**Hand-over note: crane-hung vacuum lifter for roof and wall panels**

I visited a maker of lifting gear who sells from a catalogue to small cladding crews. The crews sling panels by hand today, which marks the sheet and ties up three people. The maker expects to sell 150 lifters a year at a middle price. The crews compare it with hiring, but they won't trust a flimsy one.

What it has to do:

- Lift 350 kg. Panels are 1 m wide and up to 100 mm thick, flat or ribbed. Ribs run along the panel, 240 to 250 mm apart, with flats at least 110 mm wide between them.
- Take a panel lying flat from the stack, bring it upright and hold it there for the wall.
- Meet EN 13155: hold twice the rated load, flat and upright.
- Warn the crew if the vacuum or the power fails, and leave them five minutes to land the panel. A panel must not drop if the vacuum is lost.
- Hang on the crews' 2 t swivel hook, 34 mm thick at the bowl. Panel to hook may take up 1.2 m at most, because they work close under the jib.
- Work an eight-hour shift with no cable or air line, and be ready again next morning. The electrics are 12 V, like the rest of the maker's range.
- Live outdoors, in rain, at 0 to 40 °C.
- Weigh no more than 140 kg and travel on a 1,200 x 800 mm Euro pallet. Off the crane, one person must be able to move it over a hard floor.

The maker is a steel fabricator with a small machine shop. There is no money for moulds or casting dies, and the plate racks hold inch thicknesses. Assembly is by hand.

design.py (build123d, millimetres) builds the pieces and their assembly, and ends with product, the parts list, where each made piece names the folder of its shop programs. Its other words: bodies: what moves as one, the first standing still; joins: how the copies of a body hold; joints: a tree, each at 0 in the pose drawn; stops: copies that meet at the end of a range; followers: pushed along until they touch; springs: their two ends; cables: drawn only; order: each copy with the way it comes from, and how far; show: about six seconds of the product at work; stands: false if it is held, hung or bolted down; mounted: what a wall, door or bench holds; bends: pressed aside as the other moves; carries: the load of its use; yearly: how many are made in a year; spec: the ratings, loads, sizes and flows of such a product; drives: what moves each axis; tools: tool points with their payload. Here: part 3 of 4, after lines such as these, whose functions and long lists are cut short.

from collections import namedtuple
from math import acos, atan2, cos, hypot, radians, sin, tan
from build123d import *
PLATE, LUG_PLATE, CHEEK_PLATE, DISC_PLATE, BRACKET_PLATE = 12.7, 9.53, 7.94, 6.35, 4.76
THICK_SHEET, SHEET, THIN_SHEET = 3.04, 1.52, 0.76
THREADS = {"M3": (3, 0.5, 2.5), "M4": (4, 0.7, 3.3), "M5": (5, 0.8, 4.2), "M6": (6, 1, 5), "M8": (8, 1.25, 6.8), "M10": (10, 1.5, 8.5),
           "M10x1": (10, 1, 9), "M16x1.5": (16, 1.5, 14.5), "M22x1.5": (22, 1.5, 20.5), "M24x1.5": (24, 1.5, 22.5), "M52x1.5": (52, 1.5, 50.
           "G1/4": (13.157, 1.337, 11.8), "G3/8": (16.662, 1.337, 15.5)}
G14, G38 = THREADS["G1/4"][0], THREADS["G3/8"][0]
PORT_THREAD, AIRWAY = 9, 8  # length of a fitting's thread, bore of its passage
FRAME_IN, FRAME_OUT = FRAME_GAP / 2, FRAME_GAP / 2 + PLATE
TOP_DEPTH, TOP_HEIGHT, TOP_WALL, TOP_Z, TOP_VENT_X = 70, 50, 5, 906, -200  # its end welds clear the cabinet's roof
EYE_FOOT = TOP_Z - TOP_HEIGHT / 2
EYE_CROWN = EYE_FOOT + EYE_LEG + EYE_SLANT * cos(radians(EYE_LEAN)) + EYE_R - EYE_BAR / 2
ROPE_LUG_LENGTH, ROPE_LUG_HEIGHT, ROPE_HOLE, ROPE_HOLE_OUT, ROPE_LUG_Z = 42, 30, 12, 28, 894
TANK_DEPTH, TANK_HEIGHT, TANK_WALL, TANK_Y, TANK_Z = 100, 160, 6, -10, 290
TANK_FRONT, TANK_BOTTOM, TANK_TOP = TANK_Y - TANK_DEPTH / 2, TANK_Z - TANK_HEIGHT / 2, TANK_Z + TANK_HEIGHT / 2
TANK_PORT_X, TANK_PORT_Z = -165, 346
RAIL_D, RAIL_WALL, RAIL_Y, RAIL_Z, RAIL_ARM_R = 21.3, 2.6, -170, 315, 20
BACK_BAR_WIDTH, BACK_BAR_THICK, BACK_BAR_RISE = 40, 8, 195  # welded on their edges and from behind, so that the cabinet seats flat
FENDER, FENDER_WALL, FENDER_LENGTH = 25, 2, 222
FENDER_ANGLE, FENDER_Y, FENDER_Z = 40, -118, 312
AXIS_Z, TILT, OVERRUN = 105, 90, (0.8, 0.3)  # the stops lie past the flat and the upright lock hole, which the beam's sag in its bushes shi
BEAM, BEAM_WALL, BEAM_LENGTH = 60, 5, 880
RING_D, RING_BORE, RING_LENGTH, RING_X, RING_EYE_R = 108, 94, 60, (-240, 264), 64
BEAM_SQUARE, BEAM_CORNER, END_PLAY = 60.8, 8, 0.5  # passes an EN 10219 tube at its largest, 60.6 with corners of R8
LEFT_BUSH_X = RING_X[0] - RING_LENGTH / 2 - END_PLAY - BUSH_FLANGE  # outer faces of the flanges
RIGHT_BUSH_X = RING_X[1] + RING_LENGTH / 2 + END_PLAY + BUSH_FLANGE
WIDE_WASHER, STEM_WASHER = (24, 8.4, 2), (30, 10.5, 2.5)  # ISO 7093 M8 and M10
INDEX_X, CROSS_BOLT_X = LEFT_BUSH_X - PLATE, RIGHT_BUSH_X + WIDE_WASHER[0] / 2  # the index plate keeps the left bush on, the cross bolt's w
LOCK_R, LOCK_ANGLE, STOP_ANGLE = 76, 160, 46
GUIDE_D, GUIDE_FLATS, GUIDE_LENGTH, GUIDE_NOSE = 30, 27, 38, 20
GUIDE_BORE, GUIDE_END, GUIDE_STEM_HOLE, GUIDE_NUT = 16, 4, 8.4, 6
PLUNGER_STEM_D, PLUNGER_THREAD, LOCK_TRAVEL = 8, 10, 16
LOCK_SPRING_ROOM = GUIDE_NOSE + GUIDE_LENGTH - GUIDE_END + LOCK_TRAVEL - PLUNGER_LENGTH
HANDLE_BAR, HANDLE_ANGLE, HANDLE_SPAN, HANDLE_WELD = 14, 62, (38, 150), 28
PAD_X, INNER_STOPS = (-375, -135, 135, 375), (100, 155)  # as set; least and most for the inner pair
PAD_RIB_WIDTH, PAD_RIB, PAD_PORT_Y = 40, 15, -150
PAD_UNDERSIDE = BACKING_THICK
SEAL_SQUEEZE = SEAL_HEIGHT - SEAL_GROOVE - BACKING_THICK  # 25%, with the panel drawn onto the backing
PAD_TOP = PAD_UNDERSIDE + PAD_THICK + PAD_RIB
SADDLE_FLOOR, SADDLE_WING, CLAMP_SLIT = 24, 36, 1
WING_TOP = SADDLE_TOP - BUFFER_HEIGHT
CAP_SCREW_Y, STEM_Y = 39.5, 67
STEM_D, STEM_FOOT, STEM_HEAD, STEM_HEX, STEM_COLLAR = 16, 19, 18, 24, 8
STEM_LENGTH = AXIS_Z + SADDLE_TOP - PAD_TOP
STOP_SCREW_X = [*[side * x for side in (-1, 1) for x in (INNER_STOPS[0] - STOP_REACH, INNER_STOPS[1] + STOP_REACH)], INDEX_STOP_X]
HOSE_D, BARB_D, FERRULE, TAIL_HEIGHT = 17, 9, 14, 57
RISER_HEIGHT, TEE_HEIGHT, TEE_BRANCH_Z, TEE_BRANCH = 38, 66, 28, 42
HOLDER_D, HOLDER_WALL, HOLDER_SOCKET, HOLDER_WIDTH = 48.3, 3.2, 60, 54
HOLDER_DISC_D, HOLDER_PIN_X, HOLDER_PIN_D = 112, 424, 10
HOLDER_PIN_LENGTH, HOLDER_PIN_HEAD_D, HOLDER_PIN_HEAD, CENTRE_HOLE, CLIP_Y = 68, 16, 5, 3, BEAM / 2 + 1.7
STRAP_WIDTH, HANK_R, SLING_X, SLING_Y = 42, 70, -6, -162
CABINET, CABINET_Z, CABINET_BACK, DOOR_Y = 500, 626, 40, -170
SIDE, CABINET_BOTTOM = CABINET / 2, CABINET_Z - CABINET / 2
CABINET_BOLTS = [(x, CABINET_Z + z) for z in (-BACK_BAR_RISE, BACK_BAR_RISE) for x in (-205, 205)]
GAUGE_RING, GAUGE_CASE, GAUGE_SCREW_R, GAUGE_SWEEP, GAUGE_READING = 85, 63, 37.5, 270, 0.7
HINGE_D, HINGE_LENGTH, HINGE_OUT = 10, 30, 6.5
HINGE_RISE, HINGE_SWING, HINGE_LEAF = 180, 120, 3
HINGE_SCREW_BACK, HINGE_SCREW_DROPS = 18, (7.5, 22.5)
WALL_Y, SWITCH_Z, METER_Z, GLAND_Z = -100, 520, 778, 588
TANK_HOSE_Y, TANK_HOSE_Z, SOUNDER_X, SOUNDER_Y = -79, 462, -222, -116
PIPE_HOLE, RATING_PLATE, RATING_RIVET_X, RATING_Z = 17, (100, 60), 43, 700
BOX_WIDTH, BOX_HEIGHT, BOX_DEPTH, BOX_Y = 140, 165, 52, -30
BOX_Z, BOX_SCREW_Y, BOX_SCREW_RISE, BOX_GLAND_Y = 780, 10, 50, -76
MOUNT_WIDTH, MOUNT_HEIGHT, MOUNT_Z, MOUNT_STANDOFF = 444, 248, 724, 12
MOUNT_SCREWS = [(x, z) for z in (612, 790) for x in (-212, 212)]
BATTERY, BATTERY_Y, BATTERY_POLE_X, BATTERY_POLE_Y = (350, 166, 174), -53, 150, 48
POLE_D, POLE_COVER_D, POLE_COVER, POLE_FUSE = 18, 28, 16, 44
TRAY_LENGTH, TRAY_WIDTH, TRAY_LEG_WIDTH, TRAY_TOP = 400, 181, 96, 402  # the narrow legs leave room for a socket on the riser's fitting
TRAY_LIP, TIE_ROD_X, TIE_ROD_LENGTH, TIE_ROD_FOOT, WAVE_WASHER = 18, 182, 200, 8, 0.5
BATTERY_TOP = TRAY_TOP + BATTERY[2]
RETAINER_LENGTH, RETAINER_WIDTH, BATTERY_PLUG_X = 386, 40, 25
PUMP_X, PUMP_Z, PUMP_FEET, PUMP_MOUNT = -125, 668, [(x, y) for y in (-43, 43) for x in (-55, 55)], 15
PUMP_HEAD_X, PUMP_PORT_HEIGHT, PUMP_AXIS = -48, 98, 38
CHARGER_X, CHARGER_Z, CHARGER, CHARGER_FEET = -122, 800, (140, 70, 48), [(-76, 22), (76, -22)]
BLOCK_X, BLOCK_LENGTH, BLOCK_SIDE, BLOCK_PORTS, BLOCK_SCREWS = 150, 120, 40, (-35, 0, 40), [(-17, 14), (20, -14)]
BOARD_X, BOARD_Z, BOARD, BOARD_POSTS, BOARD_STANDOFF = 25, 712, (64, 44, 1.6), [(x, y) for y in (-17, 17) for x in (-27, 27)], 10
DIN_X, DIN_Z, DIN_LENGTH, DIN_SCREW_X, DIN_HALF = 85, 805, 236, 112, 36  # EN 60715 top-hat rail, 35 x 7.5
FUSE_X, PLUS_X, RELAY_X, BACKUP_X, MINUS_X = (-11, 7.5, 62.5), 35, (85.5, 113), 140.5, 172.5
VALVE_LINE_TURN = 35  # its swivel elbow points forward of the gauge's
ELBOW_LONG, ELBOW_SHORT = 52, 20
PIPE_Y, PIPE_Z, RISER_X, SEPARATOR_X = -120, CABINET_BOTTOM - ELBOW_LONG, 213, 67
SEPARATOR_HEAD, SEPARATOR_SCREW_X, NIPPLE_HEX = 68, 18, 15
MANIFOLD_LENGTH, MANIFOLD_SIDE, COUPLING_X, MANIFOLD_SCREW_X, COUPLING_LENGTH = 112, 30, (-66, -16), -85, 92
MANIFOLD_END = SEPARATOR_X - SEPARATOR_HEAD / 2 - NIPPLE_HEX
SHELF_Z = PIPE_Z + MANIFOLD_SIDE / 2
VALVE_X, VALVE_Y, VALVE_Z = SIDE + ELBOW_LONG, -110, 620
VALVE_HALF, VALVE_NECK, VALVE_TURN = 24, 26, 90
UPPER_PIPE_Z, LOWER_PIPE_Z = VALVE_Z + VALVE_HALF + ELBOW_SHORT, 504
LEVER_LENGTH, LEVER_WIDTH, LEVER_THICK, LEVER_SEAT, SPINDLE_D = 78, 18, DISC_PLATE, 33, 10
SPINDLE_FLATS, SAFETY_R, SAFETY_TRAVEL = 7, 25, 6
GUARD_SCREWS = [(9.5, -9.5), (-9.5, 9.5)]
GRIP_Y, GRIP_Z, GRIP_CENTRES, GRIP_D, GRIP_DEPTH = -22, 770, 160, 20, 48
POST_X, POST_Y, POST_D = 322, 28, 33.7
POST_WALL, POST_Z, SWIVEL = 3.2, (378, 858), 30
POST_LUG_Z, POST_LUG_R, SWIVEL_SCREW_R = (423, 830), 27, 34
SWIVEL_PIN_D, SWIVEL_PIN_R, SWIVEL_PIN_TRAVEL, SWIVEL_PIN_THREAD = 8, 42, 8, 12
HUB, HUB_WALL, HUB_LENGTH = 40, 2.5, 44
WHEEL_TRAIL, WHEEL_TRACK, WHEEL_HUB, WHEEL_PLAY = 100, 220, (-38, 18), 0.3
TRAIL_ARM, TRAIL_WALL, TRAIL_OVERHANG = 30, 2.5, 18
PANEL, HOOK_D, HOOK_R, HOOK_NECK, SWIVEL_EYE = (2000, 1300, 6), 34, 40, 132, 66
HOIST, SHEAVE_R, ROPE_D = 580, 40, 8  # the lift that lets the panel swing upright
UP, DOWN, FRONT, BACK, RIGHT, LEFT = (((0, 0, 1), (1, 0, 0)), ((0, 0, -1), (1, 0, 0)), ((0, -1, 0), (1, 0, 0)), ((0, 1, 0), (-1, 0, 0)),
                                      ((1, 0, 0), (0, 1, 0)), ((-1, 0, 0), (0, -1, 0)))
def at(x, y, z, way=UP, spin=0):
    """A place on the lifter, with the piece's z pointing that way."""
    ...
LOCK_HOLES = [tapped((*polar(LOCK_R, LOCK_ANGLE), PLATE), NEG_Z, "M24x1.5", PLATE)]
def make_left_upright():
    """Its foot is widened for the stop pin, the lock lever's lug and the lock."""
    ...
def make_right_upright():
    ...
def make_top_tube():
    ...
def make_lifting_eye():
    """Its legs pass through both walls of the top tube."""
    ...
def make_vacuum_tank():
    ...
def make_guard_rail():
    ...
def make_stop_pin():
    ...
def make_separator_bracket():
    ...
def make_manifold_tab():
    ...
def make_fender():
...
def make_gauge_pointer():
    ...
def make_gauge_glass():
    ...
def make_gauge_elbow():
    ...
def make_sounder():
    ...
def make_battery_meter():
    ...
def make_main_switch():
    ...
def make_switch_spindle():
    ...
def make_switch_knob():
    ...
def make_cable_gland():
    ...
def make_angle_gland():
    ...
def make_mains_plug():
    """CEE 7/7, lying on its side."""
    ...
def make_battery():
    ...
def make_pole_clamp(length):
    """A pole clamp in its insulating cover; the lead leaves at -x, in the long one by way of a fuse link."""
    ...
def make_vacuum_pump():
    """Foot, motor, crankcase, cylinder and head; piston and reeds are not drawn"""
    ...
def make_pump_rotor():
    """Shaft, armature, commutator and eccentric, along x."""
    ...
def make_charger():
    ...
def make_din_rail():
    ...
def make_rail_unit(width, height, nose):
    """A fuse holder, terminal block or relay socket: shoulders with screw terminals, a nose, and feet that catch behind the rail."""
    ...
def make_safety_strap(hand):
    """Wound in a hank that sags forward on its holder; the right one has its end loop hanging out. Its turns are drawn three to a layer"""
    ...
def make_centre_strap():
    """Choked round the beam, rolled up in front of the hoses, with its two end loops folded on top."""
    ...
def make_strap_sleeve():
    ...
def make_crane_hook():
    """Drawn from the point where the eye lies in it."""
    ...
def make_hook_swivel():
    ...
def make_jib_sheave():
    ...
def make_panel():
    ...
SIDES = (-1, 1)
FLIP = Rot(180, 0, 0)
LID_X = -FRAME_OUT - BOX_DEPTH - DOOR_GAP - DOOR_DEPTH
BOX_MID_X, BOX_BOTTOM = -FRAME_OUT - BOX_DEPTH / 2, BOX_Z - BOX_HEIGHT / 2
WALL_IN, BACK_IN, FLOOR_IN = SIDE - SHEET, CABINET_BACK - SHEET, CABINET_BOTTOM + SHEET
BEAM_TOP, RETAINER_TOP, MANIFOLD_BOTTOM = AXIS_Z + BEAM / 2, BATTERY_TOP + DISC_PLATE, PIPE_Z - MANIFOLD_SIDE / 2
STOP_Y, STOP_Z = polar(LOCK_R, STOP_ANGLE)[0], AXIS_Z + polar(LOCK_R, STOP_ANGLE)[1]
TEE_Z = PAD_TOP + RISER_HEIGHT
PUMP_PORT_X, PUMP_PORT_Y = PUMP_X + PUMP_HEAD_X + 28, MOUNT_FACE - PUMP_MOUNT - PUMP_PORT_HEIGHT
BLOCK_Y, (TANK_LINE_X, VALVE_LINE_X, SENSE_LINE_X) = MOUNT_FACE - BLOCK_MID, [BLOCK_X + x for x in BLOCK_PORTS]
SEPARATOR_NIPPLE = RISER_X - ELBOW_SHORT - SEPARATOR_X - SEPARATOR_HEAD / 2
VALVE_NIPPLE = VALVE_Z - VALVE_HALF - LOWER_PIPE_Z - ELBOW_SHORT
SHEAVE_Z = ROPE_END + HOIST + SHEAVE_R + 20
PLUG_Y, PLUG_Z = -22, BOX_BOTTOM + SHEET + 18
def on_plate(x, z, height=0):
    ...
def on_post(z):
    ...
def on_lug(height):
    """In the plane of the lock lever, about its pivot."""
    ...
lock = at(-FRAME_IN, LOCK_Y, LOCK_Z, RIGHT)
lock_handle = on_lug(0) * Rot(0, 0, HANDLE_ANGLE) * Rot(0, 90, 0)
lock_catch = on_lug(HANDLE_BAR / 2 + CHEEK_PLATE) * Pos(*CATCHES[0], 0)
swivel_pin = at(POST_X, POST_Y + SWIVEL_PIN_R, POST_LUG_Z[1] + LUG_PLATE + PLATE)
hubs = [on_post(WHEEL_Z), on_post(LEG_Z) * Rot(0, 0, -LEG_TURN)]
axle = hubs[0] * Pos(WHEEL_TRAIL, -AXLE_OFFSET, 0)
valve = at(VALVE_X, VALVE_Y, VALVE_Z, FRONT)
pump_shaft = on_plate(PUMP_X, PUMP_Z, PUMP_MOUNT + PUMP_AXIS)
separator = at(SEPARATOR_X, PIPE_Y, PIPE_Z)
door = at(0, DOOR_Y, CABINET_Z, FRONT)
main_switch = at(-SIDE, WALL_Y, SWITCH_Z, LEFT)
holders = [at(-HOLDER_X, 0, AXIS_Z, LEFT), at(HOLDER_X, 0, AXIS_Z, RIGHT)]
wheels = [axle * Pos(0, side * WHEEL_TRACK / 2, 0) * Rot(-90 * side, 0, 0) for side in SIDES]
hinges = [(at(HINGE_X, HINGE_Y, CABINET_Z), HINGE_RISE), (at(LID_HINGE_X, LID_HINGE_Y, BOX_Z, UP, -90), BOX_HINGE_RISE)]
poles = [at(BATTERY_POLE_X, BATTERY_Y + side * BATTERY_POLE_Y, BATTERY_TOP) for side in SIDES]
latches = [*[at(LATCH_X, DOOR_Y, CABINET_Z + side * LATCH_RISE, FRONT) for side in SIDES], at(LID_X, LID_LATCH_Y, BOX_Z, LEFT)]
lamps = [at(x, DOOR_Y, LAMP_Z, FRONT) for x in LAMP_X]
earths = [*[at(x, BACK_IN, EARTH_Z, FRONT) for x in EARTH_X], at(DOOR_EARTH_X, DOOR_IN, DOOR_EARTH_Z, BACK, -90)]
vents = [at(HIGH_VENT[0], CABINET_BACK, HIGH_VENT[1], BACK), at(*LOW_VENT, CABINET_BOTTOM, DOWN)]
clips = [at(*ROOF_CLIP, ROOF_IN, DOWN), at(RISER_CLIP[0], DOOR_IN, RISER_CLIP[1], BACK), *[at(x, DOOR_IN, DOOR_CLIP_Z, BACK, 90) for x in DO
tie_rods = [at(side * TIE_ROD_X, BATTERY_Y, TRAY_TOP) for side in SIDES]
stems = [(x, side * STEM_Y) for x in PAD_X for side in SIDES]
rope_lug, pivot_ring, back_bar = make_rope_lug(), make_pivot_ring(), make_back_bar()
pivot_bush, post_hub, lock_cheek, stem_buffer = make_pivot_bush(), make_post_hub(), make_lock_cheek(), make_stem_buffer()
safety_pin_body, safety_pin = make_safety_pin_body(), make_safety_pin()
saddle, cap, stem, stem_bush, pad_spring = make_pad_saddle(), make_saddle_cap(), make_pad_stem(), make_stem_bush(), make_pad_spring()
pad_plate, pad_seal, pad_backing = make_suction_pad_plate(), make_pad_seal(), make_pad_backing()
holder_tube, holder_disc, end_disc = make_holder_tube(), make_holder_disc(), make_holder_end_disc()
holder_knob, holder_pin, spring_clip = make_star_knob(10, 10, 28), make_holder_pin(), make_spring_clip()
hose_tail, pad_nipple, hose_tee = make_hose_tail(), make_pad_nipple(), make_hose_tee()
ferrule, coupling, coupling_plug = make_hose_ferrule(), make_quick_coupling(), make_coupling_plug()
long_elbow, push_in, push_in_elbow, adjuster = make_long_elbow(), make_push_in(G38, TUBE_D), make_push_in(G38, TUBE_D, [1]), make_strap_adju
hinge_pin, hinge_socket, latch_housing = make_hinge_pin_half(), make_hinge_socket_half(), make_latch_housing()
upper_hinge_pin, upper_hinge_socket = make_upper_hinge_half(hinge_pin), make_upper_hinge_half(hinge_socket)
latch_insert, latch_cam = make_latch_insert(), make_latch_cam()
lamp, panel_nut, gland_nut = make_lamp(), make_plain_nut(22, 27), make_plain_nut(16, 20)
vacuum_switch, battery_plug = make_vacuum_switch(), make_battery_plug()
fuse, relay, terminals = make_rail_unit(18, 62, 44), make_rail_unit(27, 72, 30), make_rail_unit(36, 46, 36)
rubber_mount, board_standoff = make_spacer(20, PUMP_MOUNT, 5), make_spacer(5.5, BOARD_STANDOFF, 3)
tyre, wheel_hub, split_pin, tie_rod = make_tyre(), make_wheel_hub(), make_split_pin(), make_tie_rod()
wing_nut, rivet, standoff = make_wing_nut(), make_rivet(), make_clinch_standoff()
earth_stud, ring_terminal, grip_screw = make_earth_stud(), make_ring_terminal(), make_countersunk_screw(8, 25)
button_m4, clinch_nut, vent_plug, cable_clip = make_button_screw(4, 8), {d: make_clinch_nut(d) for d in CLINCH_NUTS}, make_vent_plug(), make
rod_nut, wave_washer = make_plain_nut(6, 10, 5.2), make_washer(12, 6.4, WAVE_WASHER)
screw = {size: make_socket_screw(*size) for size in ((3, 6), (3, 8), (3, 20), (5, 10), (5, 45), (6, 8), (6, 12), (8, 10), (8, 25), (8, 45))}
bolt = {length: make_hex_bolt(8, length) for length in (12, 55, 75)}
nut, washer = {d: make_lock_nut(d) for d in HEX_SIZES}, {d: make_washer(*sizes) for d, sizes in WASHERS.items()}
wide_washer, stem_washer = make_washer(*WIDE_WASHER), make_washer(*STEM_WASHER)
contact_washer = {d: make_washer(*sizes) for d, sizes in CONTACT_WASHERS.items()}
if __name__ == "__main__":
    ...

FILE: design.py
    assembly = Compound(children=[
        at(-FRAME_OUT, 0, AXIS_Z, RIGHT) * make_left_upright(),  # Left upright-1
        at(FRAME_IN, 0, AXIS_Z, RIGHT) * make_right_upright(),  # Right upright-1
        at(0, 0, TOP_Z) * make_top_tube(),  # Top tube-1
        at(0, 0, EYE_FOOT) * make_lifting_eye(),  # Lifting eye-1
        *[at(side * FRAME_OUT, side * LUG_PLATE / 2, ROPE_LUG_Z, way) * rope_lug for side, way in zip(SIDES, (BACK, FRONT))],  # Rope lug
        at(0, TANK_Y, TANK_Z) * make_vacuum_tank(),  # Vacuum tank-1
        at(0, RAIL_Y, RAIL_Z) * make_guard_rail(),  # Guard rail-1
        *[at(side * FRAME_OUT, RAIL_Y, RAIL_Z, way) * make_round_plug(RAIL_D, RAIL_WALL) for side, way in zip(SIDES, (LEFT, RIGHT))],  # Rail plug
        *[at(x, 0, AXIS_Z, RIGHT) * pivot_ring for x in RING_X],  # Pivot ring
        at(-FRAME_IN, STOP_Y, STOP_Z, LEFT) * make_stop_pin(),  # Stop pin-1
        on_lug(-PLATE / 2) * make_lock_lug(),  # Lock lug-1
        *[at(0, CABINET_BACK, CABINET_Z + side * BACK_BAR_RISE) * back_bar for side in SIDES],  # Back bar
        at(SEPARATOR_X, TANK_FRONT, SHELF_Z) * make_separator_bracket(),  # Separator bracket-1
        at(MANIFOLD_SCREW_X, TANK_FRONT, SHELF_Z) * make_manifold_tab(),  # Manifold tab-1
        at(POST_X, POST_Y, POST_LUG_Z[0]) * make_lower_post_lug(),  # Lower post lug-1
        at(POST_X, POST_Y, POST_LUG_Z[1]) * make_post_lug(),  # Post lug-1
        at(FRAME_OUT, FENDER_Y, FENDER_Z, UP, FENDER_ANGLE) * make_fender(),  # Fender-1
        at(FRAME_OUT, FENDER_Y, FENDER_Z, UP, FENDER_ANGLE) * Pos(FENDER_LENGTH, 0, 0) * Rot(0, 90, 0) * make_tube_plug(FENDER, FENDER_WALL),  # Fender plug-1
        at(SEPARATOR_X, TANK_Y, TANK_BOTTOM, DOWN) * make_drain_plug(),  # Drain plug-1
        at(FRAME_OUT, GRIP_Y, GRIP_Z, RIGHT) * make_side_grip(),  # Side grip-1
        *[at(FRAME_IN, GRIP_Y, GRIP_Z + side * GRIP_CENTRES / 2, LEFT) * grip_screw for side in SIDES],  # Grip screw

        at(0, 0, AXIS_Z) * make_beam(),  # Beam-1
        *[at(x, 0, AXIS_Z, way) * pivot_bush for x, way in ((LEFT_BUSH_X, RIGHT), (RIGHT_BUSH_X, LEFT))],  # Pivot bush
        at(INDEX_X, 0, AXIS_Z, RIGHT) * make_index_plate(),  # Index plate-1
        at(CROSS_BOLT_X, 0, BEAM_TOP + WIDE_WASHER[2], UP, 30) * bolt[75],  # Cross bolt-1
        *[at(CROSS_BOLT_X, 0, z, way) * wide_washer for z, way in ((BEAM_TOP - BEAM, DOWN), (BEAM_TOP, UP))],  # Cross bolt washer
        at(CROSS_BOLT_X, 0, BEAM_TOP - BEAM - WIDE_WASHER[2], DOWN, 30) * nut[8],  # Cross bolt nut-1
        *[at(x, 0, BEAM_TOP) * screw[6, 8] for x in STOP_SCREW_X],  # Stop screw
        lock * make_lock_guide(),  # Lock guide-1
        lock * Pos(0, 0, -PLATE - GUIDE_NUT) * Rot(0, 0, LOCK_ANGLE + 30) * make_plain_nut(24, 30, GUIDE_NUT),  # Lock nut-1
        lock * Pos(0, 0, -GUIDE_NOSE - LOCK_TRAVEL) * make_lock_plunger(),  # Lock plunger-1
        lock * Pos(0, 0, GUIDE_LENGTH - GUIDE_END - LOCK_SPRING_ROOM) * make_lock_spring(),  # Lock spring-1
        lock * Pos(0, 0, GUIDE_LENGTH) * make_lock_knob(),  # Lock knob-1
        *[on_lug(height) * lock_cheek for height in (HANDLE_BAR / 2, -HANDLE_BAR / 2 - CHEEK_PLATE)],  # Lock cheek
        lock_handle * make_lock_handle(),  # Lock handle-1
        lock_handle * Pos(0, 0, HANDLE_SPAN[1]) * make_handle_grip(),  # Handle grip-1
        on_lug(HANDLE_BAR / 2 + CHEEK_PLATE) * screw[8, 45],  # Lock pivot screw-1
        on_lug(-HANDLE_BAR / 2 - CHEEK_PLATE) * FLIP * nut[8],  # Lock pivot nut-1

        *[at(x, 0, AXIS_Z) * saddle for x in PAD_X],  # Pad saddle
        *[at(x, 0, BEAM_TOP) * cap for x in PAD_X],  # Saddle cap
        *[at(x, side * CAP_SCREW_Y, BEAM_TOP + LUG_PLATE) * screw[8, 25] for x in PAD_X for side in SIDES],  # Clamp screw
        *[at(*p, AXIS_Z + WING_TOP - SADDLE_WING) * stem_bush for p in stems],  # Stem bush
        *[at(*p, PAD_TOP) * stem for p in stems],  # Pad stem
        *[at(*p, PAD_TOP + STEM_COLLAR) * pad_spring for p in stems],  # Pad spring
        *[at(*p, AXIS_Z + WING_TOP) * stem_buffer for p in stems],  # Stem buffer
        *[at(*p, PAD_TOP + STEM_LENGTH) * stem_washer for p in stems],  # Stem washer
        *[at(*p, PAD_TOP + STEM_LENGTH + STEM_WASHER[2]) * nut[10] for p in stems],  # Stem nut
        *[at(x, 0, PAD_UNDERSIDE) * pad_plate for x in PAD_X],  # Suction pad plate
        *[at(x, 0, -SEAL_SQUEEZE) * pad_seal for x in PAD_X],  # Pad seal
        *[at(x, 0, 0) * pad_backing for x in PAD_X],  # Pad backing
        *[at(x, PAD_PORT_Y, PAD_TOP) * hose_tail for x in PAD_X[1:3]],  # Hose tail
        *[at(x, PAD_PORT_Y, PAD_TOP) * pad_nipple for x in PAD_X[::3]],  # Pad nipple
        *[at(x, PAD_PORT_Y, TEE_Z, UP, spin) * hose_tee for x, spin in zip(PAD_X[::3], (0, 180))],  # Hose tee
        *[at(x, PAD_PORT_Y, z) * ferrule for x, z in zip(PAD_X, (TEE_Z + TEE_HEIGHT, PAD_TOP + TAIL_HEIGHT, PAD_TOP + TAIL_HEIGHT, TEE_Z + TEE_HEIGHT))],  # Hose ferrule
        *[at(x - side * TEE_BRANCH, PAD_PORT_Y, TEE_Z + TEE_BRANCH_Z, way) * ferrule for x, side, way in zip(PAD_X[::3], SIDES, (RIGHT, LEFT))],  # Hose ferrule
        *[at(x, PIPE_Y, MANIFOLD_BOTTOM - COUPLING_LENGTH, DOWN) * ferrule for x in COUPLING_X],  # Hose ferrule

        *[place * holder_tube for place in holders],  # Holder tube
        *[place * holder_disc for place in holders],  # Holder disc
        *[place * Pos(0, 0, HOLDER_WIDTH) * end_disc for place in holders],  # Holder end disc
        *[place * Pos(0, 0, HOLDER_WIDTH + LUG_PLATE) * holder_knob for place in holders],  # Holder knob
        *[at(side * HOLDER_PIN_X, -BEAM / 2, AXIS_Z, FRONT) * holder_pin for side in SIDES],  # Holder pin
        *[at(side * HOLDER_PIN_X, CLIP_Y, AXIS_Z, UP, 90 - 90 * side) * spring_clip for side in SIDES],  # Spring clip
        holders[0] * Pos(0, 0, 6) * make_safety_strap(-1),  # Left safety strap-1
        holders[1] * Pos(0, 0, 6) * make_safety_strap(1),  # Right safety strap-1
        *[place * Rot(0, 0, 90 + 60 * side) * Pos(HANK_R, 0, (HOLDER_WIDTH + THICK_SHEET) / 2) * Rot(0, 90, 0) * adjuster for place, side in zip(holders, SIDES)],  # Strap adjuster
        at(SLING_X, 0, AXIS_Z) * make_centre_strap(),  # Centre strap-1
        at(SLING_X, 0, AXIS_Z) * make_strap_sleeve(),  # Strap sleeve-1

        separator * make_separator_head(),  # Separator head-1
        separator * make_separator_ring(),  # Separator ring-1
        separator * make_separator_bowl(),  # Separator bowl-1
        separator * make_separator_element(),  # Separator element-1
        separator * make_separator_drain(),  # Separator drain-1
        at(MANIFOLD_END, PIPE_Y, PIPE_Z) * make_manifold(),  # Manifold-1
        at(MANIFOLD_END, PIPE_Y, PIPE_Z, RIGHT) * make_hex_nipple(),  # Hex nipple-1
        *[at(x, PIPE_Y, SHELF_Z + BRACKET_PLATE) * screw[6, 12] for x in (MANIFOLD_SCREW_X, SEPARATOR_X - SEPARATOR_SCREW_X, SEPARATOR_X + SEPARATOR_SCREW_X)],  # Bracket screw with thread lock
        *[at(x, PIPE_Y, MANIFOLD_BOTTOM, DOWN) * coupling for x in COUPLING_X],  # Quick coupling
        *[at(x, PIPE_Y, MANIFOLD_BOTTOM, DOWN) * coupling_plug for x in COUPLING_X],  # Coupling plug
        at(SEPARATOR_X + SEPARATOR_HEAD / 2, PIPE_Y, PIPE_Z, RIGHT) * make_barrel_nipple(SEPARATOR_NIPPLE),  # Separator pipe-1
        at(RISER_X, PIPE_Y, PIPE_Z, UP, 180) * long_elbow,  # Long elbow-1
        at(VALVE_X, VALVE_Y, LOWER_PIPE_Z, LEFT, 90) * long_elbow,  # Long elbow-2
        at(VALVE_X, VALVE_Y, UPPER_PIPE_Z, LEFT, -90) * long_elbow,  # Long elbow-3
        at(VALVE_X, VALVE_Y, LOWER_PIPE_Z + ELBOW_SHORT) * make_barrel_nipple(VALVE_NIPPLE),  # Valve pipe-1
        valve * make_valve_body(),  # Valve body-1
        valve * make_valve_ball(),  # Valve ball-1
        at(VALVE_X - VALVE_HALF, VALVE_Y, VALVE_Z, LEFT) * make_vent_filter(),  # Vent filter-1
        valve * Pos(0, 0, VALVE_NECK) * make_valve_guard(),  # Valve guard-1
        *[valve * Pos(*p, VALVE_NECK + THICK_SHEET) * button_m4 for p in GUARD_SCREWS],  # Guard screw
        valve * Pos(0, 0, LEVER_SEAT) * make_valve_lever(),  # Valve lever-1
        valve * Pos(0, -22, LEVER_SEAT + LEVER_THICK / 2) * Rot(90, 0, 0) * make_lever_grip(),  # Lever grip-1
        valve * Pos(0, 0, LEVER_SEAT + LEVER_THICK) * washer[6],  # Lever washer-1
        valve * Pos(0, 0, LEVER_SEAT + LEVER_THICK + WASHERS[6][2]) * nut[6],  # Lever nut-1
        valve * Pos(0, SAFETY_R, LEVER_SEAT + LEVER_THICK) * safety_pin_body,  # Safety pin body-1
        valve * Pos(0, SAFETY_R, LEVER_SEAT + LEVER_THICK) * safety_pin,  # Safety pin-1
        lock_catch * safety_pin_body,  # Safety pin body-2
        lock_catch * safety_pin,  # Safety pin-2
        at(RISER_X, PIPE_Y, FLOOR_IN, UP, 30) * push_in,  # Straight fitting-1
        at(PUMP_PORT_X + CHECK_VALVE, PUMP_PORT_Y, PUMP_Z, RIGHT) * push_in,  # Straight fitting-2
        at(BLOCK_X - BLOCK_LENGTH / 2, BLOCK_Y, PUMP_Z, LEFT) * push_in,  # Straight fitting-3
        at(SENSE_LINE_X, BLOCK_Y, PUMP_Z + BLOCK_MID) * push_in,  # Straight fitting-4
        at(SENSE_LINE_X, BLOCK_Y, PUMP_Z - BLOCK_MID, DOWN) * make_push_in(G14, GAUGE_TUBE_D + 2, [1]),  # Gauge fitting-1
        at(TANK_PORT_X, TANK_FRONT, TANK_PORT_Z, FRONT, 180) * push_in_elbow,  # Elbow fitting-1
        at(-SIDE, TANK_HOSE_Y, TANK_HOSE_Z, LEFT, -90) * push_in_elbow,  # Elbow fitting-2
        at(SOCKET_LENGTH - WALL_IN, TANK_HOSE_Y, TANK_HOSE_Z, RIGHT) * push_in_elbow,  # Elbow fitting-3
        at(WALL_IN, VALVE_Y, LOWER_PIPE_Z, LEFT, 180) * push_in_elbow,  # Elbow fitting-4
        at(TANK_LINE_X, BLOCK_Y, PUMP_Z - BLOCK_MID, DOWN, 180) * push_in_elbow,  # Elbow fitting-5
        at(VALVE_LINE_X, BLOCK_Y, PUMP_Z - BLOCK_MID, DOWN, VALVE_LINE_TURN) * push_in_elbow,  # Elbow fitting-6
        at(WALL_IN, VALVE_Y, UPPER_PIPE_Z, LEFT, 90) * make_push_in(G38, TUBE_D, SIDES),  # Tee fitting-1
        at(-WALL_IN, TANK_HOSE_Y, TANK_HOSE_Z, RIGHT) * make_pipe_socket(),  # Pipe socket-1

        at(0, 0, CABINET_Z) * make_cabinet_shell(),  # Cabinet shell-1
        at(0, 0, CABINET_BOTTOM) * make_cabinet_floor(),  # Cabinet floor-1
        at(0, 0, CABINET_BOTTOM + CABINET, DOWN, 180) * make_cabinet_roof(),  # Cabinet roof-1
        at(0, BATTERY_Y, TRAY_TOP) * make_battery_tray(),  # Battery tray-1
        *[at(x, BACK_IN, z, FRONT) * contact_washer[8] for x, z in CABINET_BOLTS],  # Cabinet washer
        *[at(x, BACK_IN - CONTACT_WASHERS[8][2], z, FRONT) * bolt[12] for x, z in CABINET_BOLTS],  # Cabinet bolt with thread lock
        *[at(x, CABINET_BACK, z, FRONT) * standoff for x, z in MOUNT_SCREWS],  # Clinch standoff
        at(0, CABINET_BACK, RATING_Z, BACK) * make_rating_plate(),  # Rating plate-1
        *[at(side * RATING_RIVET_X, CABINET_BACK + THIN_SHEET, RATING_Z, BACK) * rivet for side in SIDES],  # Rivet
        *[place * Pos(0, 0, -rise) * hinge_pin for place, rise in hinges],  # Hinge pin half
        *[place * Pos(0, 0, -rise) * hinge_socket for place, rise in hinges],  # Hinge socket half
        *[place * Pos(0, 0, rise + END_PLAY) * upper_hinge_pin for place, rise in hinges],  # Upper hinge pin half
        *[place * Pos(0, 0, rise) * upper_hinge_socket for place, rise in hinges],  # Upper hinge socket half
        *[place * Pos(HINGE_LEAF - HINGE_OUT, HINGE_SCREW_BACK, z) * Rot(0, 90, 0) * button_m4 for place, rise in hinges for z in hinge_screws(rise)],  # Hinge screw
        *[place * Pos(-HINGE_OUT - SHEET, HINGE_SCREW_BACK, z) * Rot(0, -90, 0) * clinch_nut[4] for place, rise in hinges for z in hinge_screws(rise)],  # Hinge nut
        *[place * vent_plug for place in vents],  # Vent plug
        *[place * cable_clip for place in clips],  # Cable clip
        *[place * earth_stud for place in earths],  # Earth stud

        *[place * Pos(0, 0, 0.8) * ring_terminal for place in earths],  # Ring terminal
        *[place * Pos(0, 0, 1.6) * nut[5] for place in earths],  # Earth nut
        door * make_door(),  # Door-1
        door * Pos(0, 0, -SHEET) * make_door_seal(),  # Door seal-1
        *[place * latch_housing for place in latches],  # Latch housing
        *[place * latch_insert for place in latches],  # Latch insert
        *[place * Pos(0, 0, -CAM_DEPTH) * latch_cam for place in latches],  # Latch cam
        *[place * Pos(0, 0, -CAM_DEPTH - CAM_THICK) * FLIP * button_m4 for place in latches],  # Cam screw
        lamps[0] * lamp,  # Red lamp-1
        lamps[1] * lamp,  # Amber lamp-1
        lamps[2] * lamp,  # Green lamp-1
        *[place * Pos(0, 0, -SHEET) * FLIP * panel_nut for place in latches + lamps],  # Panel nut
        at(SOUNDER_X, SOUNDER_Y, FLOOR_IN) * panel_nut,  # Panel nut-7
        main_switch * panel_nut,  # Panel nut-8
        *[place * Pos(0, 0, -SHEET) * FLIP * panel_nut for place in vents],  # Panel nut
        door * make_gauge_case(),  # Gauge case-1
        door * make_gauge_dial(),  # Gauge dial-1
        door * Rot(0, 0, 90 + GAUGE_SWEEP * (GAUGE_READING - 0.5)) * make_gauge_pointer(),  # Gauge pointer-1
        door * make_gauge_glass(),  # Gauge glass-1
        *[door * Pos(*p, 2) * screw[3, 8] for p in GAUGE_SCREWS],  # Gauge screw
        *[door * Pos(*p, -SHEET) * FLIP * nut[3] for p in GAUGE_SCREWS],  # Gauge nut
        door * Pos(0, 0, -33) * FLIP * make_gauge_elbow(),  # Gauge elbow-1
        at(SOUNDER_X, SOUNDER_Y, CABINET_BOTTOM, DOWN) * make_sounder(),  # Sounder-1
        at(SIDE, WALL_Y, METER_Z, RIGHT) * make_battery_meter(),  # Battery meter-1
        at(WALL_IN, WALL_Y, METER_Z, LEFT) * make_plain_nut(52, 58),  # Meter nut-1
        main_switch * make_main_switch(),  # Main switch-1
        main_switch * make_switch_spindle(),  # Switch spindle-1
        main_switch * make_switch_knob(),  # Switch knob-1
        at(-SIDE, WALL_Y, GLAND_Z, LEFT, 90) * make_angle_gland(),  # Angle gland-1
        at(BOX_MID_X, BOX_GLAND_Y, BOX_BOTTOM, DOWN) * make_cable_gland(),  # Cable gland-1
        at(-WALL_IN, WALL_Y, GLAND_Z, RIGHT) * gland_nut,  # Gland nut-1
        at(BOX_MID_X, BOX_GLAND_Y, BOX_BOTTOM + SHEET) * gland_nut,  # Gland nut-2
        at(-FRAME_OUT, BOX_Y, BOX_Z, RIGHT) * make_lead_box(),  # Lead box-1
        at(LID_X, BOX_Y, BOX_Z, LEFT) * make_lead_box_lid(),  # Lead box lid-1
        *[at(-FRAME_OUT - SHEET, BOX_SCREW_Y, BOX_Z + side * BOX_SCREW_RISE, LEFT) * contact_washer[6] for side in SIDES],  # Box washer
        *[at(-FRAME_OUT - SHEET - CONTACT_WASHERS[6][2], BOX_SCREW_Y, BOX_Z + side * BOX_SCREW_RISE, LEFT) * screw[6, 12] for side in SIDES],  # Box screw with thread lock
        at(BOX_MID_X - 4, PLUG_Y + 30, PLUG_Z, FRONT, 90) * make_mains_plug(),  # Mains plug-1

        on_plate(0, MOUNT_Z) * make_mounting_plate(),  # Mounting plate-1
        *[on_plate(*p) * screw[6, 12] for p in MOUNT_SCREWS],  # Plate screw with thread lock
        *[on_plate(*p) * rubber_mount for p in PUMP_MOUNTS],  # Rubber mount
        on_plate(PUMP_X, PUMP_Z, PUMP_MOUNT) * make_vacuum_pump(),  # Vacuum pump-1
        pump_shaft * make_pump_rotor(),  # Pump rotor-1
        *[on_plate(*p, PUMP_MOUNT + 4) * screw[5, 10] for p in PUMP_MOUNTS],  # Pump screw
        at(PUMP_PORT_X, PUMP_PORT_Y, PUMP_Z, RIGHT) * make_non_return_valve(),  # Non-return valve-1
        on_plate(BLOCK_X, PUMP_Z) * make_vacuum_block(),  # Vacuum block-1
        *[on_plate(*p, BLOCK_SIDE) * screw[5, 45] for p in VACUUM_BLOCK_SCREWS],  # Block screw
        *[on_plate(x, PUMP_Z, BLOCK_SIDE) * vacuum_switch for x in (TANK_LINE_X, SENSE_LINE_X)],  # Vacuum switch
        on_plate(CHARGER_X, CHARGER_Z) * make_charger(),  # Charger-1
        on_plate(DIN_X, DIN_Z) * make_din_rail(),  # DIN rail-1
        *[on_plate(*p, height) * button_m4 for places, height in ((CHARGER_SCREWS, 2), (DIN_SCREWS, 1)) for p in places],  # Fixing screw
        on_plate(FUSE_X[0], DIN_Z) * fuse,  # Charge fuse-1
        on_plate(FUSE_X[1], DIN_Z) * fuse,  # Pump fuse-1
        on_plate(FUSE_X[2], DIN_Z) * fuse,  # Control fuse-1
        on_plate(PLUS_X, DIN_Z) * terminals,  # Plus terminals-1
        on_plate(MINUS_X, DIN_Z) * terminals,  # Minus terminals-1
        on_plate(RELAY_X[0], DIN_Z) * relay,  # Pump relay-1
        on_plate(RELAY_X[1], DIN_Z) * relay,  # Relay-1
        on_plate(BACKUP_X, DIN_Z) * make_rail_unit(27, 66, 52),  # Alarm back-up-1
        *[on_plate(*p) * board_standoff for p in BOARD_SCREWS],  # Board standoff
        on_plate(BOARD_X, BOARD_Z, BOARD_STANDOFF) * make_monitor_board(),  # Monitor board-1
        *[on_plate(*p, BOARD_STANDOFF + BOARD[2]) * screw[3, 6] for p in BOARD_SCREWS],  # Board screw
        at(0, BATTERY_Y, TRAY_TOP) * make_battery(),  # Battery-1
        poles[0] * make_pole_clamp(POLE_FUSE),  # Main fuse-1
        poles[1] * make_pole_clamp(POLE_COVER_D),  # Pole clamp-1
        *[place * Pos(0, 0, -THICK_SHEET) * FLIP * clinch_nut[6] for place in tie_rods],  # Tray nut
        *[place * Pos(0, 0, TIE_ROD_LENGTH - TIE_ROD_FOOT) * tie_rod for place in tie_rods],  # Tie rod
        *[place * Rot(0, 0, 30) * rod_nut for place in tie_rods],  # Tie rod nut
        at(0, BATTERY_Y, BATTERY_TOP) * make_battery_retainer(),  # Battery retainer-1
        *[at(side * TIE_ROD_X, BATTERY_Y, RETAINER_TOP) * wave_washer for side in SIDES],  # Wave washer
        *[at(side * TIE_ROD_X, BATTERY_Y, RETAINER_TOP + WAVE_WASHER, UP, 90) * wing_nut for side in SIDES],  # Wing nut
        *[at(BATTERY_PLUG_X, BATTERY_Y, RETAINER_TOP, UP, spin) * battery_plug for spin in (0, 180)],  # Battery plug
        *[at(x, BATTERY_Y + y, RETAINER_TOP + 16) * screw[3, 20] for x, y in BATTERY_PLUG_SCREWS],  # Plug screw

        on_post(POST_Z[0]) * make_wheel_post(),  # Wheel post-1
        on_post(POST_Z[1]) * make_round_plug(POST_D, POST_WALL),  # Post cap-1
        at(POST_X, POST_Y, POST_LUG_Z[1] + LUG_PLATE) * make_swivel_plate(),  # Swivel plate-1
        at(POST_X - SWIVEL_SCREW_R, POST_Y, POST_LUG_Z[1] + LUG_PLATE) * screw[8, 10],  # Swivel screw-1
        swivel_pin * make_swivel_pin_body(),  # Swivel pin body-1
        swivel_pin * make_swivel_pin(),  # Swivel pin-1
        *[place * post_hub for place in hubs],  # Post hub
        *[place * Pos(0, HUB / 2, 0) * Rot(-90, 0, 0) * bolt[55] for place in hubs],  # Hub bolt
        *[place * Pos(0, -HUB / 2, 0) * Rot(90, 0, 0) * nut[8] for place in hubs],  # Hub nut
        hubs[1] * Pos(HUB / 2, 0, 0) * Rot(0, 90, 0) * make_parking_leg(),  # Parking leg-1
        hubs[0] * make_trailing_arm(),  # Trailing arm-1
        hubs[0] * Pos(WHEEL_TRAIL + TRAIL_OVERHANG, 0, 0) * Rot(0, 90, 0) * make_tube_plug(TRAIL_ARM, TRAIL_WALL),  # Arm plug-1
        hubs[0] * Pos(WHEEL_TRAIL, -TRAIL_ARM / 2, 0) * Rot(90, 0, 0) * make_axle_spacer(),  # Axle spacer-1
        axle * Rot(-90, 0, 0) * make_wheel_axle(),  # Wheel axle-1
        *[place * wheel_hub for place in wheels],  # Wheel hub
        *[place * tyre for place in wheels],  # Tyre
        *[place * Pos(0, 0, WHEEL_HUB[1] + WHEEL_PLAY) * washer[20] for place in wheels],  # Wheel washer
        hubs[0] * Pos(WHEEL_TRAIL, TRAIL_ARM / 2, 0) * Rot(-90, 0, 0) * washer[20],  # Wheel washer-3
        *[axle * Pos(0, side * SPLIT_PIN_Z, 0) * split_pin for side in SIDES],  # Split pin

        at(0, 0, EYE_CROWN) * make_crane_hook(),  # Crane hook-1
        at(0, 0, EYE_CROWN + HOOK_NECK) * make_hook_swivel(),  # Hook swivel-1
        at(0, SHEAVE_R, SHEAVE_Z, RIGHT) * make_jib_sheave(),  # Jib sheave-1
        at(0, 0, 0) * make_panel(),  # Panel-1
    ])


# ---------------------------------------------------------------- Pieces

S355, S235, DC01 = "structural steel S355", "mild steel S235", "steel DC01"
ALUMINIUM, STAINLESS, ACETAL = "aluminium 6061-T6", "stainless steel 304", "acetal (POM)"
RED, GREY, ZINC = "#d81c14 paint", "#d9d9c6 paint", "zinc steel"
BLACK, PURPLE, NICKEL = "black plastic", "#b4589e fabric", "nickel"


def thread(name, male, start, end):
    return {"male": male, "d": THREADS[name][0], "pitch": THREADS[name][1], "from": start, "to": end}


def male(name, z0, z1):
    return thread(name, True, [0, 0, z0], [0, 0, z1])


def female(name, z0, z1, x=0, y=0):
    return thread(name, False, [x, y, z0], [x, y, z1])


def threads_of(holes):
    return [thread(h.thread, False, h.at, [p + w * h.thread_depth for p, w in zip(h.at, h.way)]) for h in holes]


def made(material, finish, *names, **words):
    return {name: {"folder": name.lower().replace(" ", "_"), "material": material, "finish": finish, **words} for name in names}


def standard(size, *names):
    return {name: {"bought": size} for name in names}


def bought(what, material, finish, grams, *threads, **words):
    return {"bought": what, "material": material, "finish": finish, "grams": grams, **({"threads": threads} if threads else {}), **words}


STUB_G14, STUB_G38, DEEP = male("G1/4", 0, -PORT_THREAD), male("G3/8", 0, -PORT_THREAD), PORT_THREAD + 2
SEPARATOR_UNIT, GAUGE_UNIT = "water separator with filter, G3/8", "vacuum gauge 63 mm, 0 to -1 bar, G1/4"
WHEEL_UNIT = "wheel 140 x 40, bore 20, 100 kg"
VALVE_UNIT, PIN_UNIT = "three-way ball valve G3/8, T-bore", "spring-loaded index plunger M10x1, 5 mm pin"
SWITCH_UNIT, SWIVEL_PIN_UNIT = "two-pole main switch 12 V 40 A, 22 mm mounting", "spring-loaded index plunger M16x1.5, 8 mm pin"
LATCH_UNIT, COUPLING_UNIT, HOOK_UNIT = "quarter-turn cam latch, double bit", "quick coupling, 7.2 mm bore, G3/8", "swivel crane hook, 2 t"
PUMP_UNIT = "piston vacuum pump 12 V 90 W, 3 m3/h, -0.85 bar, with suppressed motor and exhaust silencer"
END_STRAP = "safety strap 40 mm x 5 m with adjuster, 1 t"
CENTRE_STRAP = "safety sling 50 mm x 4 m with wear sleeve, 1 t"

pieces = {
    **made(S355, RED, "Left upright", threads=threads_of(LOCK_HOLES)),
    **made(S355, RED, "Right upright", "Top tube", "Lifting eye", "Rope lug", "Vacuum tank", "Pivot ring", "Stop pin", "Index plate", "Post lug", "Lower post lug", "Lock lug", "Lock handle"),
    **made(S355, RED, "Swivel plate", threads=threads_of(SWIVEL_PLATE_HOLES)),
    **made(S355, RED, "Lock cheek", threads=threads_of(LOCK_CHEEK_HOLES[1:])),
    **made(S235, RED, "Guard rail", "Back bar", "Separator bracket", "Manifold tab", "Fender", "Wheel post", "Post hub", "Trailing arm", "Axle spacer", "Parking leg"),
    **made(S355, ZINC, "Beam", "Saddle cap", "Holder tube", "Holder disc", "Holder end disc", "Holder pin", "Wheel axle", "Battery retainer"),
    **made(ACETAL, "white plastic", "Pivot bush", "Stem bush"),
    **made("alloy steel 42CrMo4", NICKEL, "Lock guide", threads=[male("M24x1.5", -GUIDE_NOSE, -RELIEF)]),
    **made("alloy steel 42CrMo4", NICKEL, "Lock plunger"),
    **made("stainless steel 420", "stainless steel", "Pad stem", threads=[male("M16x1.5", -STEM_FOOT, -RELIEF), male("M10", STEM_LENGTH + RELIEF, STEM_LENGTH + STEM_HEAD)]),
    **made(STAINLESS, "stainless steel", "Lock spring", "Pad spring", "Valve lever", "Valve guard"),
    **made(ALUMINIUM, "aluminium", "Suction pad plate", threads=threads_of(STEM_HOLES)),
    **made(ALUMINIUM, "aluminium", "Pad saddle", "Manifold", "Vacuum block"),
    **made("aluminium 5052-H32", "aluminium", "Rating plate"),
    **made("foam", "black rubber", "Pad seal"),  # closed-cell EPDM
    **made("rubber EPDM", "black rubber", "Pad backing", "Stem buffer"),  # 60 Shore A
    **made(DC01, GREY, "Cabinet shell", "Cabinet roof", "Cabinet floor", "Door", "Lead box", "Lead box lid", "Battery tray"),
    **made(S235, ZINC, "Mounting plate"),
    **made("FR4", "green", "Monitor board"),

    **standard("ISO4762 M3x6", "Board screw"), **standard("ISO4762 M3x8", "Gauge screw"), **standard("ISO4762 M3x20", "Plug screw"), **standard("ISO4762 M5x10", "Pump screw"),
    **standard("ISO4762 M5x45", "Block screw"), **standard("ISO4762 M6x8", "Stop screw"), **standard("ISO4762 M6x12", "Bracket screw with thread lock", "Box screw with thread lock", "Plate screw with thread lock"),
    **standard("ISO4762 M8x10", "Swivel screw"), **standard("ISO4762 M8x45", "Lock pivot screw"),
    **standard("ISO4762 M8x25", "Clamp screw"), **standard("ISO10642 M8x25", "Grip screw"), **standard("ISO7380 M4x8", "Guard screw", "Cam screw", "Fixing screw", "Hinge screw"),
    **standard("ISO4017 M8x12", "Cabinet bolt with thread lock"), **standard("ISO4017 M8x55", "Hub bolt"), **standard("ISO4017 M8x75", "Cross bolt"),
    **standard("ISO7040 M5", "Earth nut"), **standard("ISO7040 M6", "Lever nut"), **standard("ISO7040 M8", "Cross bolt nut", "Hub nut", "Lock pivot nut"), **standard("ISO7040 M10", "Stem nut"),
    **standard("ISO7089 M6", "Lever washer"), **standard("ISO7089 M20", "Wheel washer"),
    **standard("DIN315 M6", "Wing nut"), **standard("ROD M6x200", "Tie rod"), **standard("STANDOFF M6x12", "Clinch standoff"), **standard("RIVET 3x2.3", "Rivet"),
    **standard("ISO10511 M3", "Gauge nut"), **standard("ISO4032 M6", "Tie rod nut"),
    **standard("CLINCH M4", "Hinge nut"), **standard("CLINCH M6", "Tray nut"), **standard("DIN137 M6", "Wave washer"),
    "Cable gland": {"bought": "GLAND M16", "finish": BLACK},

    "Cross bolt washer": bought("wide washer ISO 7093 M8", S235, ZINC, 6),
    "Cabinet washer": bought("toothed contact washer M8", "spring steel", ZINC, 2),
    "Box washer": bought("toothed contact washer M6", "spring steel", ZINC, 1),
    "Stem washer": bought("wide washer ISO 7093 M10", STAINLESS, "stainless steel", 12),
    "Fender plug": bought("ribbed tube plug 25 x 25", "HDPE", "#8c120e plastic", 3),
    "Arm plug": bought("ribbed tube plug 30 x 30", "HDPE", "#8c120e plastic", 4),
    "Rail plug": bought("ribbed tube plug 21.3", "HDPE", "#d81c14 plastic", 2),
    "Post cap": bought("ribbed tube plug 33.7", "HDPE", "#8c120e plastic", 4),
    "Side grip": bought("bow handle, 160 centres, M8", "PA6-GF30", BLACK, 90, *[female("M8", 0, 15, y=side * GRIP_CENTRES / 2) for side in SIDES]),
    "Lever grip": bought("push-on lever grip 18 x 6", "PVC", BLACK, 25),
    "Handle grip": bought("push-on grip 26 x 80 for 14 mm square bar", "PVC", "#d81c14 plastic", 35),
    "Lock knob": bought("mushroom knob 28, M6", STAINLESS, "stainless steel", 30, female("M6", 0, PLUNGER_THREAD + 1)),
    "Holder knob": bought("star knob 38 with M10 stud", "PA6-GF30", "#3c4640 plastic", 45, male("M10", 0, -10)),
    "Swivel pin body": bought(SWIVEL_PIN_UNIT, STAINLESS, "stainless steel", 32, male("M16x1.5", 0, -SWIVEL_PIN_THREAD)),
    "Swivel pin": bought(SWIVEL_PIN_UNIT, STAINLESS, "stainless steel", 90),
    "Lock nut": bought("flat nut M24x1.5, 30 across flats", "steel C45", ZINC, 15, female("M24x1.5", 0, GUIDE_NUT)),
    "Vent plug": bought("rainproof vent plug M22x1.5", "PA6", "light grey plastic", 6, male("M22x1.5", 0, -9)),
    "Cable clip": bought("self-adhesive cable clip 26 x 16", "PA6", "white plastic", 2),
    "Spring clip": bought("spring clip DIN 11024, 2.5 mm wire", "spring steel", ZINC, 4),
    "Split pin": bought("split pin ISO 1234 4 x 28", S235, ZINC, 3, set=True),
    "Panel nut": bought("panel nut M22x1.5", "PA6-GF30", BLACK, 3, female("M22x1.5", 0, 5)),
    "Gland nut": bought("gland nut M16x1.5", "PA6-GF30", BLACK, 2, female("M16x1.5", 0, 5)),
    "Meter nut": bought("instrument ring nut M52x1.5", "PA6-GF30", BLACK, 6, female("M52x1.5", 0, 5)),
    "Hinge pin half": bought("lift-off hinge 60, screw-on pin half", S235, GREY, 38),
    "Hinge socket half": bought("lift-off hinge 60, weld-on socket half", S235, GREY, 21),
    "Upper hinge pin half": bought("lift-off hinge 60 of the other hand, screw-on pin half", S235, GREY, 38),
    "Upper hinge socket half": bought("lift-off hinge 60 of the other hand, weld-on socket half", S235, GREY, 21),
    "Latch housing": bought(LATCH_UNIT, "zinc", "#cfcfc0 paint", 45, male("M22x1.5", 0, 0.3 - CAM_DEPTH)),
    "Latch insert": bought(LATCH_UNIT, "zinc", "chrome", 12, female("M4", 0.2 - CAM_DEPTH - CAM_THICK, 8 - CAM_DEPTH)),
    "Latch cam": bought("cam 32 for a quarter-turn latch", S235, ZINC, 15),
    "Door seal": bought("hollow EPDM door seal 12 x 14, self-adhesive", "rubber EPDM", "black rubber", 150),
    "Earth stud": bought("earthing weld stud M5x12 with a wide flange", S235, "copper", 3, male("M5", 0.8, 12)),
    "Ring terminal": bought("crimp ring terminal M5, 2.5 mm2", "copper", "tin", 1),
    "Rubber mount": bought("rubber mount 20 x 15, M5", "rubber NR", "black rubber", 12, male("M5", 0, -6), female("M5", PUMP_MOUNT, PUMP_MOUNT - 7)),
    "Board standoff": bought("standoff M3 x 10, male and female", "brass C360", "brass", 2, male("M3", 0, -6), female("M3", BOARD_STANDOFF, BOARD_STANDOFF - 7)),

    "Hose tail": bought("hose tail G1/4 x 9", "brass CW617N", "brass", 50, STUB_G14),
    "Pad nipple": bought("long hexagon nipple G1/4", "brass CW617N", "brass", 55, STUB_G14, male("G1/4", RISER_HEIGHT, RISER_HEIGHT + PORT_THREAD)),
    "Hose tee": bought("hose tee G1/4 x 9 x 9", "brass CW617N", NICKEL, 90, female("G1/4", 0, DEEP)),
    "Hose ferrule": bought("crimp ferrule for 9 x 17 hose", STAINLESS, "stainless steel", 8),
    "Quick coupling": bought(COUPLING_UNIT, "brass CW617N", NICKEL, 95, STUB_G38),
    "Coupling plug": bought(COUPLING_UNIT, "brass CW617N", "brass", 50),
    "Hex nipple": bought("hexagon nipple G3/8", "brass CW617N", NICKEL, 45, STUB_G38, male("G3/8", NIPPLE_HEX, NIPPLE_HEX + PORT_THREAD)),
    **{name: bought(f"barrel nipple G3/8 x {length + 2 * PORT_THREAD:.0f}", STAINLESS, "stainless steel", 0.85 * length + 15, STUB_G38, male("G3/8", length, length + PORT_THREAD))
       for name, length in (("Separator pipe", SEPARATOR_NIPPLE), ("Valve pipe", VALVE_NIPPLE))},
    "Long elbow": bought("long elbow G3/8", "brass CW617N", NICKEL, 120, female("G3/8", ELBOW_LONG, ELBOW_LONG - DEEP), thread("G3/8", False, [ELBOW_SHORT, 0, 0], [ELBOW_SHORT - DEEP, 0, 0])),
    "Pipe socket": bought("hexagon socket G3/8", "brass CW617N", NICKEL, 38, female("G3/8", 0, SOCKET_LENGTH)),
    "Straight fitting": bought("push-in fitting G3/8 x 10", "brass CW617N", NICKEL, 40, STUB_G38),
    "Elbow fitting": bought("push-in swivel elbow G3/8 x 10", "brass CW617N", NICKEL, 60, STUB_G38),
    "Tee fitting": bought("push-in swivel tee G3/8 x 10", "brass CW617N", NICKEL, 75, STUB_G38),
    "Gauge fitting": bought("push-in swivel elbow G1/4 x 6", "brass CW617N", NICKEL, 35, STUB_G14),
    "Gauge elbow": bought("push-in elbow, G1/4 female x 6", "brass CW617N", NICKEL, 35, female("G1/4", 0, DEEP)),
    "Drain plug": bought("drain plug G1/4 with sealing ring", "brass CW617N", "brass", 22, STUB_G14),
    "Vent filter": bought("sintered vent filter G1/4", "sintered bronze", "bronze", 15, STUB_G14),
    "Non-return valve": bought("non-return valve G3/8 for vacuum", "brass CW617N", "brass", 110, STUB_G38, female("G3/8", CHECK_VALVE, CHECK_VALVE - DEEP)),
    "Valve body": bought(VALVE_UNIT, "brass CW617N", "brass", 330, thread("G3/8", True, [0, VALVE_HALF, 0], [0, VALVE_HALF + PORT_THREAD, 0]),
                         thread("G3/8", False, [0, -VALVE_HALF, 0], [0, 10.5 - VALVE_HALF, 0]), thread("G1/4", False, [-VALVE_HALF, 0, 0], [10.5 - VALVE_HALF, 0, 0]),
                         *[female("M4", VALVE_NECK, VALVE_NECK - 7, *p) for p in GUARD_SCREWS]),
    "Valve ball": bought(VALVE_UNIT, "brass CW617N", "chrome", 55, male("M6", LEVER_SEAT + LEVER_THICK, LEVER_SEAT + LEVER_THICK + 10)),
    "Safety pin body": bought(PIN_UNIT, STAINLESS, "stainless steel", 11, male("M10x1", 0, -7)),
    "Safety pin": bought(PIN_UNIT, STAINLESS, "stainless steel", 20),
    "Separator head": bought(SEPARATOR_UNIT, "aluminium A380", "aluminium", 270, *[thread("G3/8", False, [side * SEPARATOR_HEAD / 2, 0, 0], [side * (SEPARATOR_HEAD / 2 - DEEP), 0, 0]) for side in SIDES],
                             *[female("M6", MANIFOLD_SIDE / 2, MANIFOLD_SIDE / 2 - 9, side * SEPARATOR_SCREW_X) for side in SIDES]),
    "Separator ring": bought(SEPARATOR_UNIT, "aluminium A380", "#c2ac6a paint", 100),
    "Separator bowl": bought(SEPARATOR_UNIT, "PC", "clear", 85),
    "Separator element": bought(SEPARATOR_UNIT, "HDPE", "#2c2a20 plastic", 35),
    "Separator drain": bought(SEPARATOR_UNIT, ACETAL, BLACK, 2),

    "Vacuum pump": bought(PUMP_UNIT, "aluminium A380", "#4a4e52 paint", 2550,
                          thread("G3/8", False, [PUMP_HEAD_X + 28, 0, PUMP_PORT_HEIGHT], [PUMP_HEAD_X + 17, 0, PUMP_PORT_HEIGHT])),
    "Pump rotor": bought(PUMP_UNIT, "steel C45", "steel", 650),
    "Battery": bought("sealed lead-acid battery 12 V 65 Ah", "ABS", "#33363a plastic", 21000),
    "Main fuse": bought("covered pole clamp with 40 A fuse link", "PA6 V0", "#c0281e plastic", 45),
    "Pole clamp": bought("covered pole clamp for 6 mm2", "PA6 V0", BLACK, 30),
    "Battery plug": bought("keyed two-pole battery connector 50 A", "PC", "#c0281e plastic", 35),
    "Charger": bought("fused battery charger 110-230 V, 12 V 4 A", "aluminium 6063-T6", "#28508c paint", 900),
    "Mains plug": bought("moulded mains plug CEE 7/7, 16 A", "PVC", BLACK, 45),
    "Vacuum switch": bought("adjustable vacuum switch G1/4, 12 V, four-pin", "PBT-GF30", "#2a5ea8 plastic", 70, STUB_G14),
    "DIN rail": bought("top-hat rail EN 60715 35 x 7.5", "galvanised steel DX51D", ZINC, 80),
    **{name: bought(f"rail fuse holder with {amps} A fuse", "PA6 V0", "light grey plastic", 55) for name, amps in (("Charge fuse", 6), ("Pump fuse", 16), ("Control fuse", 2))},
    "Plus terminals": bought("rail distribution block 41 A, red", "PA6 V0", "#c0281e plastic", 60),
    "Minus terminals": bought("rail distribution block 41 A, blue", "PA6 V0", "#28508c plastic", 60),
    "Pump relay": bought("DC power relay 12 V 40 A, 120 A inrush, in a rail socket, with coil and freewheel diodes", "PA6 V0", BLACK, 110),
    "Relay": bought("two-pole changeover relay 12 V 8 A in a rail socket, with coil diode", "PA6 V0", "#d88a28 plastic", 90),
    "Alarm back-up": bought("rail buffer module 12 V 0.2 Ah NiMH, with trickle charger, blocking diode and 0.5 A fuse", "PA6 V0", "light grey plastic", 140),
    **{f"{colour} lamp": bought(f"{colour.lower()} LED lamp 22 mm, 12 V 0.3 W", "PC", f"{finish} plastic", 22, male("M22x1.5", 0, -14))
       for colour, finish in (("Red", "#5a1014"), ("Amber", "#8a6c1c"), ("Green", "#8fe08a"))},
    "Sounder": bought("piezo sounder 12 V 0.4 W, 95 dB", "ABS", BLACK, 40, male("M22x1.5", 0, -14)),
    "Battery meter": bought("battery meter 52 mm, 12 V 0.1 W", "ABS", "#d88a28 plastic", 75, male("M52x1.5", 0, -14)),
    "Main switch": bought(SWITCH_UNIT, "PA6 V0", BLACK, 110, male("M22x1.5", -SHEET, 7)),
    "Switch spindle": bought(SWITCH_UNIT, S235, ZINC, 8),
    "Switch knob": bought("push-on switch knob 36, 6 mm shaft", "PA6", BLACK, 12),
    "Angle gland": bought("angled conduit gland M16", "PA6", "light grey plastic", 12, male("M16x1.5", 0, -8)),
    "Gauge case": bought(GAUGE_UNIT, S235, "#3a362c paint", 150, male("G1/4", -30, -42)),
    "Gauge dial": bought(GAUGE_UNIT, "aluminium 5052-H32", "white paint", 8),
    "Gauge pointer": bought(GAUGE_UNIT, "aluminium 5052-H32", "black paint", 0.3),
    "Gauge glass": bought(GAUGE_UNIT, "acrylic", "clear", 8),

    "Tyre": bought(WHEEL_UNIT, "rubber NR", "black rubber", 520),
    "Wheel hub": bought(WHEEL_UNIT, "PP", "#b01830 plastic", 55),
    "Left safety strap": bought(END_STRAP, "fabric", PURPLE, 450),
    "Right safety strap": bought(END_STRAP, "fabric", PURPLE, 450),
    "Strap adjuster": bought(END_STRAP, S235, ZINC, 20),
    "Centre strap": bought(CENTRE_STRAP, "fabric", PURPLE, 380),
    "Strap sleeve": bought(CENTRE_STRAP, "fabric", "#18264a fabric", 70),
    "Crane hook": bought(HOOK_UNIT, "alloy steel 42CrMo4", "#c89a1c paint", 1950, prop=True),
    "Hook swivel": bought(HOOK_UNIT, "alloy steel 42CrMo4", "#c89a1c paint", 950, prop=True),
    "Jib sheave": bought("rope sheave of the crane's jib", "steel C45", "#c89a1c paint", 700, prop=True),
    "Panel": bought("facade panel 2000 x 1300 x 6", "phenolic laminate", "#cfe2a6 paint", 21000, prop=True),
}


# ---------------------------------------------------------------- Bodies, joints and joins

def c(name, *numbers):
    """Copies of a piece, by number."""
    return [f"{name}-{n}" for n in numbers or (1,)]


def each(name, count):
    return c(name, *range(1, count + 1))


def firsts(*names):
    return [f"{name}-1" for name in names]


def pair(pad):
    return 2 * pad - 1, 2 * pad


def sockets(n):
    return [f"Hinge socket half-{n}", f"Upper hinge socket half-{n}"]


PADS, BOTH = (1, 2, 3, 4), (1, 2)
PAD_FITTINGS = {1: firsts("Pad nipple", "Hose tee") + c("Hose ferrule", 1, 5), 2: ["Hose tail-1", "Hose ferrule-2"],
                3: ["Hose tail-2", "Hose ferrule-3"], 4: ["Pad nipple-2", "Hose tee-2"] + c("Hose ferrule", 4, 6)}
LAMPS, GAUGE = firsts("Red lamp", "Amber lamp", "Green lamp"), firsts("Gauge case", "Gauge dial", "Gauge pointer", "Gauge glass")
SEPARATOR = firsts("Separator head", "Separator ring", "Separator bowl", "Separator element", "Separator drain")
RAIL_UNITS = firsts("Charge fuse", "Pump fuse", "Plus terminals", "Control fuse", "Pump relay", "Relay", "Alarm back-up", "Minus terminals")
STRAPS = firsts("Left safety strap", "Right safety strap")

bodies = {
    "crane": ["Jib sheave-1"],
    "swivel": ["Hook swivel-1"],
    "hook": ["Crane hook-1"],
